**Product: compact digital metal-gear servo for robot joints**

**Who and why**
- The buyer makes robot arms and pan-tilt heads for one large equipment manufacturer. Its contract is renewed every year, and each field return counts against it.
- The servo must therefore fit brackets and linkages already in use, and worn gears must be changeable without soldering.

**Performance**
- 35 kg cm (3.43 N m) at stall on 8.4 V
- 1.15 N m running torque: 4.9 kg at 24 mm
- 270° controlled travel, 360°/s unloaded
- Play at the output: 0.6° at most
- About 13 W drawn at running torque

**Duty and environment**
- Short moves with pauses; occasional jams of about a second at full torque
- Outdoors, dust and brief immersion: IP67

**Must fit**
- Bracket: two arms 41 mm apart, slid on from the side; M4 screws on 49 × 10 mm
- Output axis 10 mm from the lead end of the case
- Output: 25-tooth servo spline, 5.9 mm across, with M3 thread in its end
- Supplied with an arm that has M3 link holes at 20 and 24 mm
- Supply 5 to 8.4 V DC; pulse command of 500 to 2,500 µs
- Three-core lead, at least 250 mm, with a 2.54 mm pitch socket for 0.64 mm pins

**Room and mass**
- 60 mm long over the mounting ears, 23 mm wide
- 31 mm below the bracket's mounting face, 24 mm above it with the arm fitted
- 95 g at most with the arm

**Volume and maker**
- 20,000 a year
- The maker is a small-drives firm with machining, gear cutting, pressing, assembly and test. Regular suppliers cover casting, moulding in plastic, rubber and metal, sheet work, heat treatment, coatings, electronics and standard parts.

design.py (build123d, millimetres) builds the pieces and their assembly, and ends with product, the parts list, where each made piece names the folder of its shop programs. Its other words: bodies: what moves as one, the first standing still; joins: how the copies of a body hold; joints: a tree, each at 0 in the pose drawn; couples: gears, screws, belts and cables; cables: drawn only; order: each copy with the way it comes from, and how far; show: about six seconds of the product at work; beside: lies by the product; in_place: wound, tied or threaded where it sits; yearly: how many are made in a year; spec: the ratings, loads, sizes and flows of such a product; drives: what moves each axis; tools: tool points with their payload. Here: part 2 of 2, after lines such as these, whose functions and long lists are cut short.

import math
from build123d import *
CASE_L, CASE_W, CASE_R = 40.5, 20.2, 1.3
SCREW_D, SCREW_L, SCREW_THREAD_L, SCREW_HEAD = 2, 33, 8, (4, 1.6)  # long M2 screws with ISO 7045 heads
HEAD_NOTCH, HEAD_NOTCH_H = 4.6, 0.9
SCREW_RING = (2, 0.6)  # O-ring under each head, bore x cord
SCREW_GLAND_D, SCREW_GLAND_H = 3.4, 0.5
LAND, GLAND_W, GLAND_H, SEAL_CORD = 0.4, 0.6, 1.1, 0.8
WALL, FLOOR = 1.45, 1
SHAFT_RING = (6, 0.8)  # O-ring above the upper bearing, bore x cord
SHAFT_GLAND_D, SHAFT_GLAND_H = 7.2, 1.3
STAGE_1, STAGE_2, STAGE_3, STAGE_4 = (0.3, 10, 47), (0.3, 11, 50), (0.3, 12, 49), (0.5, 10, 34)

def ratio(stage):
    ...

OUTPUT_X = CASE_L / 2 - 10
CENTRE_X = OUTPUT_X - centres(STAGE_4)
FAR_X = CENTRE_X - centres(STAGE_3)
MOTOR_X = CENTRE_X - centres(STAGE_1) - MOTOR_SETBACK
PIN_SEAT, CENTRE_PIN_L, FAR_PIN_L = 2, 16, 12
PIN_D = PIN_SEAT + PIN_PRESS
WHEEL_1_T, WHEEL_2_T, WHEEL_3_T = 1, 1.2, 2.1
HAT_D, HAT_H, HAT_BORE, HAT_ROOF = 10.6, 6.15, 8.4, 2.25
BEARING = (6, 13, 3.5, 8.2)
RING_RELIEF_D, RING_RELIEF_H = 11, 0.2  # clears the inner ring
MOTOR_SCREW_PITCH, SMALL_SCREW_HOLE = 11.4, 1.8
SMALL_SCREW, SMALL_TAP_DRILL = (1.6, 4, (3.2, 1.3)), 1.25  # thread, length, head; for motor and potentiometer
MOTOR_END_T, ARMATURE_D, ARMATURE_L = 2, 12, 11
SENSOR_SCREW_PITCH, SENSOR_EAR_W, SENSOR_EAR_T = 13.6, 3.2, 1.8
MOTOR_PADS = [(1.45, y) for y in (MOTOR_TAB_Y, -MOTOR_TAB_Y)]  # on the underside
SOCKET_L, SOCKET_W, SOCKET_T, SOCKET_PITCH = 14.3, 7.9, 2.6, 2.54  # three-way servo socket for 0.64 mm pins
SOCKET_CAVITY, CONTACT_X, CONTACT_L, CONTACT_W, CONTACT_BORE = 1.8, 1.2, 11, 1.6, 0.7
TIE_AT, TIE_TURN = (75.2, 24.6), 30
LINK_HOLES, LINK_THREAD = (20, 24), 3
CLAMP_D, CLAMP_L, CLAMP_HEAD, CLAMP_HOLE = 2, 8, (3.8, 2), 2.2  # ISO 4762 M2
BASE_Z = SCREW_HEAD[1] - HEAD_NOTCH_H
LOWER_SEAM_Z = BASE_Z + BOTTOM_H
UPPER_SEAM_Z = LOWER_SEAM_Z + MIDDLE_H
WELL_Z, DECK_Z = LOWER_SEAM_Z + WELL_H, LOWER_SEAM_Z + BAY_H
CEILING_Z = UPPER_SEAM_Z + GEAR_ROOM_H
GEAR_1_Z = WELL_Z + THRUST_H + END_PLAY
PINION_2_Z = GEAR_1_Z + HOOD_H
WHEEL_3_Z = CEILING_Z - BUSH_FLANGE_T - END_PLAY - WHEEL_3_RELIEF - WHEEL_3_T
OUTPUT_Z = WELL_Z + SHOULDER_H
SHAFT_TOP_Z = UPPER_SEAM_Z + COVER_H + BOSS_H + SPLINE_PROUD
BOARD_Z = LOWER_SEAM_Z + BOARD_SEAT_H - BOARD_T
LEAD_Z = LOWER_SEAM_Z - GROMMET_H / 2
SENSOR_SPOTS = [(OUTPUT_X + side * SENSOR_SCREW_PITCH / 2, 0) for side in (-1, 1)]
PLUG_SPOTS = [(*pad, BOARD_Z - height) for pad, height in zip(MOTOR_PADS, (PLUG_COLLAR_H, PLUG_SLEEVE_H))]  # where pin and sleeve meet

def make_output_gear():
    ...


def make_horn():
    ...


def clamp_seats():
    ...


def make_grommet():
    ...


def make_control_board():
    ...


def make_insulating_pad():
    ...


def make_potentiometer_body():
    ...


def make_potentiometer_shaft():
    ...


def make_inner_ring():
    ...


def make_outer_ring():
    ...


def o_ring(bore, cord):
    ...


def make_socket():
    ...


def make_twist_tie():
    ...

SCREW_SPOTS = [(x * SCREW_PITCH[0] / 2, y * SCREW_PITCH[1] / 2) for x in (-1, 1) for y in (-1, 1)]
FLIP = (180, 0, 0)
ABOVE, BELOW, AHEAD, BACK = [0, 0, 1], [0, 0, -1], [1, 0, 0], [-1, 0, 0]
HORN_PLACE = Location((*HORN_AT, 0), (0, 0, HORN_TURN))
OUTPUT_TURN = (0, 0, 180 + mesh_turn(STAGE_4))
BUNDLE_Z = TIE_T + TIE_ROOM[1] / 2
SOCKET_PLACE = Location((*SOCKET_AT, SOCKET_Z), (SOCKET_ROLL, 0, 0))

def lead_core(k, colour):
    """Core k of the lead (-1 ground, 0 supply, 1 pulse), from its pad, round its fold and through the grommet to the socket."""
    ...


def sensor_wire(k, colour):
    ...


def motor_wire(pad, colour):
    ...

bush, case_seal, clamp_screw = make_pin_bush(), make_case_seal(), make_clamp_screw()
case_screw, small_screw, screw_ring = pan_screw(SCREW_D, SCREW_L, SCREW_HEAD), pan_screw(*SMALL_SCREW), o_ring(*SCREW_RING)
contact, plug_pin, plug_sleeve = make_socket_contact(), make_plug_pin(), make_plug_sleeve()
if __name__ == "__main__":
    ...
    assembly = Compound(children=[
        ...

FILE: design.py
        Location((OUTPUT_X, 0, OUTPUT_Z), OUTPUT_TURN) * make_output_gear(),  # Output gear-1
        Location((OUTPUT_X, 0, OUTPUT_Z)) * make_inner_ring(),  # Lower bearing inner ring-1
        Location((OUTPUT_X, 0, OUTPUT_Z)) * make_outer_ring(),  # Lower bearing outer ring-1
        Location((OUTPUT_X, 0, CEILING_Z)) * make_inner_ring(),  # Upper bearing inner ring-1
        Location((OUTPUT_X, 0, CEILING_Z)) * make_outer_ring(),  # Upper bearing outer ring-1
        Location((OUTPUT_X, 0, CEILING_Z + BEARING[2] + (RING_RELIEF_H + SHAFT_GLAND_H) / 2)) * o_ring(*SHAFT_RING),  # Shaft O-ring-1
        Location((OUTPUT_X, 0, DECK_Z)) * make_potentiometer_body(),  # Potentiometer body-1
        Location((OUTPUT_X, 0, DECK_Z), OUTPUT_TURN) * make_potentiometer_shaft(),  # Potentiometer shaft-1
        *[Location((*spot, DECK_Z - SENSOR_EAR_T), FLIP) * small_screw for spot in SENSOR_SPOTS],  # Potentiometer screw
        Location((0, 0, BOARD_Z)) * make_control_board(),  # Control board-1
        *[Location(spot, turn) * plug_pin for spot, turn in zip(PLUG_SPOTS, ((0, 0, 0), FLIP))],  # Motor plug pin
        *[Location(spot, turn) * plug_sleeve for spot, turn in zip(PLUG_SPOTS, (FLIP, (0, 0, 0)))],  # Motor plug sleeve
        Location((0, 0, BASE_Z + FLOOR)) * make_insulating_pad(),  # Insulating pad-1
        Location((CASE_L / 2, 0, LEAD_Z)) * make_grommet(),  # Grommet-1
        Location((0, 0, UPPER_SEAM_Z + GLAND_H / 2)) * case_seal,  # Case seal-1
        Location((0, 0, LOWER_SEAM_Z + GLAND_H / 2)) * case_seal,  # Case seal-2
        *[Location((x, y, BASE_Z + HEAD_NOTCH_H + SCREW_GLAND_H / 2)) * screw_ring for x, y in SCREW_SPOTS],  # Screw O-ring
        *[Location((x, y, BASE_Z + HEAD_NOTCH_H), FLIP) * case_screw for x, y in SCREW_SPOTS],  # Case screw
        SOCKET_PLACE * make_socket(),  # Socket-1
        *[SOCKET_PLACE * Pos(CONTACT_X, k * SOCKET_PITCH, 0) * contact for k in (-1, 0, 1)],  # Socket contact
        Location((*TIE_AT, BUNDLE_Z), (0, 0, TIE_TURN)) * make_twist_tie(),  # Twist tie-1
        HORN_PLACE * make_horn(),  # Horn-1
        *[HORN_PLACE * seat.location * clamp_screw for seat in clamp_seats()],  # Clamp screw
    ])

TRAVEL, STALL_NM, RATED_NM, SPEED = 270, 3.43, 1.15, 360  # degrees, N m and degrees a second at 8.4 V
ALUMINIUM, GEAR_STEEL, TOUGH_STEEL = "aluminium 6061-T6", "case-hardening steel 16MnCr5", "alloy steel 42CrMo4"
MOTOR = "brushed iron-core DC motor 17 x 20, 8.4 V, 17800 rpm, 17 mN m and 4.4 A at stall, knurled shaft"
SENSOR = "servo potentiometer 10 mm with ears, 5k linear, 330 degrees, no end stops, flatted split shaft"
UPPER, LOWER = (f"{place} open ball bearing L-1360 6 x 13 x 3.5, 440 N static" for place in ("upper", "lower"))
SOCKET = "servo lead socket, 3 way, 2.54 mm pitch, with crimp contacts"
PLUG = "single-pole turned plug, 1 mm pin and sprung sleeve, gold-plated, solder tails, 5 A"


def upright_hinge(name, x, z, **more):
    return {"name": name, "type": "hinge", "on": "case", "moves": name, "at": [x, 0, z], "axis": ABOVE, **more}


def copies(name, count):
    return [f"{name}-{k + 1}" for k in range(count)]


def put(names, way, travel):
    return {"put": [names] if isinstance(names, str) else names, "from": list(way), "travel": travel}


product = {
    "name": "Digital metal-gear servo, 35 kg cm, 270 degrees",
    "yearly": 20000,
    "pieces": {
        "Top cover": {"folder": "top_cover", "material": ALUMINIUM, "finish": "black anodised"},
        "Middle case": {"folder": "middle_case", "material": ALUMINIUM, "finish": "black anodised"},
        "Bottom cover": {"folder": "bottom_cover", "material": ALUMINIUM, "finish": "black anodised"},
        "Pin bush": {"folder": "pin_bush", "material": "brass C360", "finish": "brass"},
        "Motor pinion": {"folder": "motor_pinion", "material": "brass C360", "finish": "brass"},
        "Wheel 1": {"folder": "wheel_1", "material": TOUGH_STEEL, "finish": "steel"},
        "Pinion 1": {"folder": "pinion_1", "material": GEAR_STEEL, "finish": "steel"},
        "Wheel 2": {"folder": "wheel_2", "material": GEAR_STEEL, "finish": "steel"},
        "Pinion 2": {"folder": "pinion_2", "material": GEAR_STEEL, "finish": "steel"},
        "Wheel 3": {"folder": "wheel_3", "material": GEAR_STEEL, "finish": "steel"},
        "Pinion 3": {"folder": "pinion_3", "material": GEAR_STEEL, "finish": "steel"},
        "Output gear": {"folder": "output_gear", "material": GEAR_STEEL, "finish": "nickel"},
        "Control board": {"folder": "control_board", "material": "FR4", "finish": "green plastic"},
        "Insulating pad": {"folder": "insulating_pad", "material": "PET", "finish": "white plastic"},
        "Grommet": {"folder": "grommet", "material": "rubber NBR", "finish": "black rubber"},
        "Horn": {"folder": "horn", "material": ALUMINIUM, "finish": "aluminium"},
        "Motor can": {"bought": MOTOR, "material": "steel", "finish": "zinc steel", "grams": 12.5,
                      "threads": [{"male": False, "d": SMALL_SCREW[0], "pitch": 0.35, "from": [0, y, 0], "to": [0, y, -MOTOR_END_T]} for y in (-MOTOR_SCREW_PITCH / 2, MOTOR_SCREW_PITCH / 2)]},
        "Motor rotor": {"bought": MOTOR, "material": "steel", "finish": "steel", "grams": 6},
        "Potentiometer body": {"bought": SENSOR, "material": "PBT-GF30", "finish": "dark grey plastic", "grams": 0.9},
        "Potentiometer shaft": {"bought": SENSOR, "material": "brass", "finish": "brass", "grams": 0.5},
        "Upper bearing inner ring": {"bought": UPPER, "material": "bearing steel 100Cr6", "finish": "steel", "grams": 0.6},
        "Upper bearing outer ring": {"bought": UPPER, "material": "bearing steel 100Cr6", "finish": "steel", "grams": 1.3},
        "Lower bearing inner ring": {"bought": LOWER, "material": "bearing steel 100Cr6", "finish": "steel", "grams": 0.6},
        "Lower bearing outer ring": {"bought": LOWER, "material": "bearing steel 100Cr6", "finish": "steel", "grams": 1.3},
        "Centre pin": {"bought": f"oversize dowel pin {PIN_D:g} x {CENTRE_PIN_L}, h5, hardened and ground", "material": "bearing steel 100Cr6", "finish": "steel", "grams": 0.4},
        "Far pin": {"bought": f"oversize dowel pin {PIN_D:g} x {FAR_PIN_L}, h5, hardened and ground", "material": "bearing steel 100Cr6", "finish": "steel", "grams": 0.3},
        "Case screw": {"bought": f"long servo case screw M{SCREW_D} x {SCREW_L}, cross-recessed pan head, locking patch", "material": "stainless steel 304",
                       "finish": "stainless steel", "grams": 0.9,
                       "threads": [{"male": True, "d": SCREW_D, "pitch": 0.4, "from": [0, 0, SCREW_THREAD_L - SCREW_L], "to": [0, 0, -SCREW_L]}]},
        "Motor screw": {"bought": f"ISO7045 M{SMALL_SCREW[0]}x{SMALL_SCREW[1]}"},
        "Potentiometer screw": {"bought": f"ISO7045 M{SMALL_SCREW[0]}x{SMALL_SCREW[1]}"},
        "Clamp screw": {"bought": f"ISO4762 M{CLAMP_D}x{CLAMP_L}", "material": "stainless steel 304", "finish": "stainless steel"},
        "Shaft O-ring": {"bought": "ORING %gx%g" % SHAFT_RING, "material": "rubber NBR", "finish": "black rubber"},
        "Screw O-ring": {"bought": "ORING %gx%g" % SCREW_RING, "material": "rubber NBR", "finish": "black rubber"},
        "Case seal": {"bought": f"silicone O-ring 34 x {SEAL_CORD}", "material": "silicone", "finish": "red rubber", "grams": 0.07},
        "Socket": {"bought": SOCKET, "material": "PA6", "finish": "black plastic", "grams": 0.3},
        "Socket contact": {"bought": SOCKET, "material": "phosphor bronze", "finish": "gold", "grams": 0.07},
        "Motor plug pin": {"bought": PLUG, "material": "brass", "finish": "gold", "grams": 0.07},
        "Motor plug sleeve": {"bought": PLUG, "material": "brass", "finish": "gold", "grams": 0.1},
        "Twist tie": {"bought": "plastic-coated wire twist tie 2.2 x 60", "material": "PVC", "finish": "white plastic", "grams": 0.1},
    },
    "bodies": {
        "case": ["Middle case-1"],
        "output": ["Output gear-1", "Upper bearing inner ring-1", "Lower bearing outer ring-1", "Potentiometer shaft-1"],
        "gear 3": ["Wheel 3-1", "Pinion 3-1"],
        "gear 2": ["Wheel 2-1", "Pinion 2-1"],
        "gear 1": ["Wheel 1-1", "Pinion 1-1"],
        "rotor": ["Motor rotor-1", "Motor pinion-1"],
    },
    "joins": [
        ["Centre pin-1", "Middle case-1", "press"], ["Far pin-1", "Middle case-1", "press"],
        ["Pin bush-1", "Top cover-1", "press"], ["Pin bush-2", "Top cover-1", "press"],
        ["Upper bearing outer ring-1", "Top cover-1", "press"], ["Lower bearing outer ring-1", "Output gear-1", "press"],
        ["Motor pinion-1", "Motor rotor-1", "press"],
        *[[f"Pinion {k}-1", f"Wheel {k}-1", "press"] for k in (1, 2, 3)],
        ["Potentiometer shaft-1", "Output gear-1", "press"],  # its sprung prongs slide in and out by hand
        ["Control board-1", "Middle case-1", "glue"],  # dabs of silicone, which part by hand
        ["Motor plug pin-1", "Control board-1", "glue"], ["Motor plug sleeve-2", "Control board-1", "glue"],  # solder
        *[[f"Motor plug pin-{k}", f"Motor plug sleeve-{k}", "press"] for k in (1, 2)],  # sprung, and parted by hand
        ["Grommet-1", "Bottom cover-1", "glue"],  # polyurethane sealant, which also bonds the cores into their holes
        ["Insulating pad-1", "Bottom cover-1", "glue"],  # self-adhesive
        *[[screw, "Motor can-1", "glue"] for screw in copies("Motor screw", 2)],  # thread-locker
    ],
    "joints": [
        upright_hinge("output", OUTPUT_X, CEILING_Z, range=[-TRAVEL / 2, TRAVEL / 2]),
        upright_hinge("gear 3", CENTRE_X, WHEEL_3_Z),
        upright_hinge("gear 2", FAR_X, PINION_2_Z + HAT_ROOF),
        upright_hinge("gear 1", CENTRE_X, GEAR_1_Z + WHEEL_1_T),
        upright_hinge("rotor", MOTOR_X, DECK_Z),
    ],
    "couples": [
        {"follows": "gear 3", "drive": "output", "ratio": -ratio(STAGE_4), "between": ["Pinion 3-1", "Output gear-1"]},
        {"follows": "gear 2", "drive": "gear 3", "ratio": -ratio(STAGE_3), "between": ["Pinion 2-1", "Wheel 3-1"]},
        {"follows": "gear 1", "drive": "gear 2", "ratio": -ratio(STAGE_2), "between": ["Pinion 1-1", "Wheel 2-1"]},
        {"follows": "rotor", "drive": "gear 1", "ratio": -ratio(STAGE_1), "between": ["Motor pinion-1", "Wheel 1-1"]},
    ],
    # 17 mN m x 297 x 0.68 efficiency gives the stall torque; 17800 rpm / 297 gives the speed.
    "drives": [{"joint": "output", "by": ["Motor can-1", "Motor rotor-1"], "rated": RATED_NM, "peak": STALL_NM, "speed": SPEED, "brake": False}],
    "tools": [{"on": "Output gear-1", "at": [OUTPUT_X + LINK_HOLES[1], 0, SHAFT_TOP_Z], "payload_kg": round(RATED_NM / 9.81 / LINK_HOLES[1] * 1000, 1)}],
    # Supply rail: 5 to 8.4 V from the socket, over the red and black cores to J1; 1.6 A rated, 4.4 A at stall.
    # Logic rail: 3.3 V, 10 mA, from regulator U2, for controller U1 and the potentiometer.
    # Motor: H-bridge Q1 to Q4 (30 V, 12 A), over two wires from M1. U1's two lines give forward, reverse, coast and brake; no state shorts the supply.
    # Overload: U1 reads the motor's current on shunt R6 and sums its heat. A jam gets full current for 2 s (27 K in the winding), then a fifth of it.
    # Potentiometer: three wires from RV1, its wiper on an analogue input of U1. Command: the white core, to a timer input of U1.
    # There is no holding brake or stop button: taking the supply away stops the drive. Duty is intermittent: U1 cuts the drive when the case is over 70 C, and sets the bridge to brake.
    "cables": [
        lead_core(-1, "black"), lead_core(0, "red"), lead_core(1, "white"),
        sensor_wire(-1, "black"), sensor_wire(0, "white"), sensor_wire(1, "red"),
        motor_wire(MOTOR_PADS[0], "red"), motor_wire(MOTOR_PADS[1], "black"),
    ],
    "order": [
        {"group": "motor", "steps": [{"put": ["Motor can-1", "Motor rotor-1"]}, put("Motor pinion-1", ABOVE, 6)]},
        # Pressing closes a bore by 0.01: the gears' bores are then lapped to size, and the bushes sized with a plug.
        {"group": "gear 1", "steps": [{"put": ["Wheel 1-1"]}, put("Pinion 1-1", ABOVE, 4)]},
        {"group": "gear 2", "steps": [{"put": ["Wheel 2-1"]}, put("Pinion 2-1", ABOVE, 5)]},
        {"group": "gear 3", "steps": [{"put": ["Wheel 3-1"]}, put("Pinion 3-1", BELOW, 6)]},
        {"group": "output", "steps": [{"put": ["Output gear-1"]}, put(["Lower bearing outer ring-1", "Lower bearing inner ring-1"], BELOW, 5)]},
        {"group": "top", "steps": [
            {"put": ["Top cover-1"]}, put(copies("Pin bush", 2), BELOW, 14), put("Shaft O-ring-1", BELOW, 16),
            put(["Upper bearing outer ring-1", "Upper bearing inner ring-1"], BELOW, 15)]},
        {"group": "board", "steps": [{"put": ["Control board-1"]}, put(["Motor plug pin-1", "Motor plug sleeve-2"], BELOW, 6)]},
        {"group": "bottom", "steps": [
            {"put": ["Bottom cover-1"]}, put("Insulating pad-1", ABOVE, 14), put("Grommet-1", AHEAD, 5),
            put("Case seal-2", ABOVE, 4), put(copies("Screw O-ring", 4), BELOW, 4)]},
        {"put": ["Middle case-1"]},
        put(["Centre pin-1", "Far pin-1"], ABOVE, 10),
        put("@motor", BELOW, 18), put(copies("Motor screw", 2), ABOVE, 12),  # heat-conducting paste joins the motor to its pocket; it is not drawn
        # The potentiometer's wires and the lead, which is threaded through the bottom cover, are soldered to the board on the bench.
        put(["Potentiometer body-1", "Potentiometer shaft-1"], BELOW, 25), put(copies("Potentiometer screw", 2), BELOW, 18),
        put("@board", BELOW, 16),
        put(["Motor plug sleeve-1", "Motor plug pin-2"], BELOW, 8),  # on the motor's wires, with the bottom cover hanging aside
        put("@gear 1", ABOVE, 15), put("@gear 2", ABOVE, 14), put("@output", ABOVE, 12), put("@gear 3", ABOVE, 18),  # greased
        put("Case seal-1", ABOVE, 21), put("@top", ABOVE, 21), put("@bottom", BELOW, 14),
        put(copies("Case screw", 4), BELOW, 38),
        put(["Socket-1", *copies("Socket contact", 3)], ABOVE, 20), {"put": ["Twist tie-1"], "in_place": "wound"},
        put("Horn-1", ABOVE, 20),
        *[put(name, (HORN_PLACE * seat.location).z_axis.direction, 12) for name, seat in zip(copies("Clamp screw", 2), clamp_seats())],
    ],
    "beside": ["Horn-1", *copies("Clamp screw", 2)],
    "show": [{"move": {"output": TRAVEL / 2}, "seconds": 1}, {"move": {"output": -TRAVEL / 2}, "seconds": 2}, {"move": {"output": 0}, "seconds": 1},
             {"move": {"output": 60}, "seconds": 0.6}, {"move": {"output": -60}, "seconds": 0.8}, {"move": {"output": 0}, "seconds": 0.6}],
    "spec": {"grams": 80, "volts": 8.4, "watts": 13, "ip": 67, "mates": [["Output gear-1", "M3"], ["Horn-1", "M3"]],
             "loads": [{"joint": "output", "newton_metres": STALL_NM}]},
}
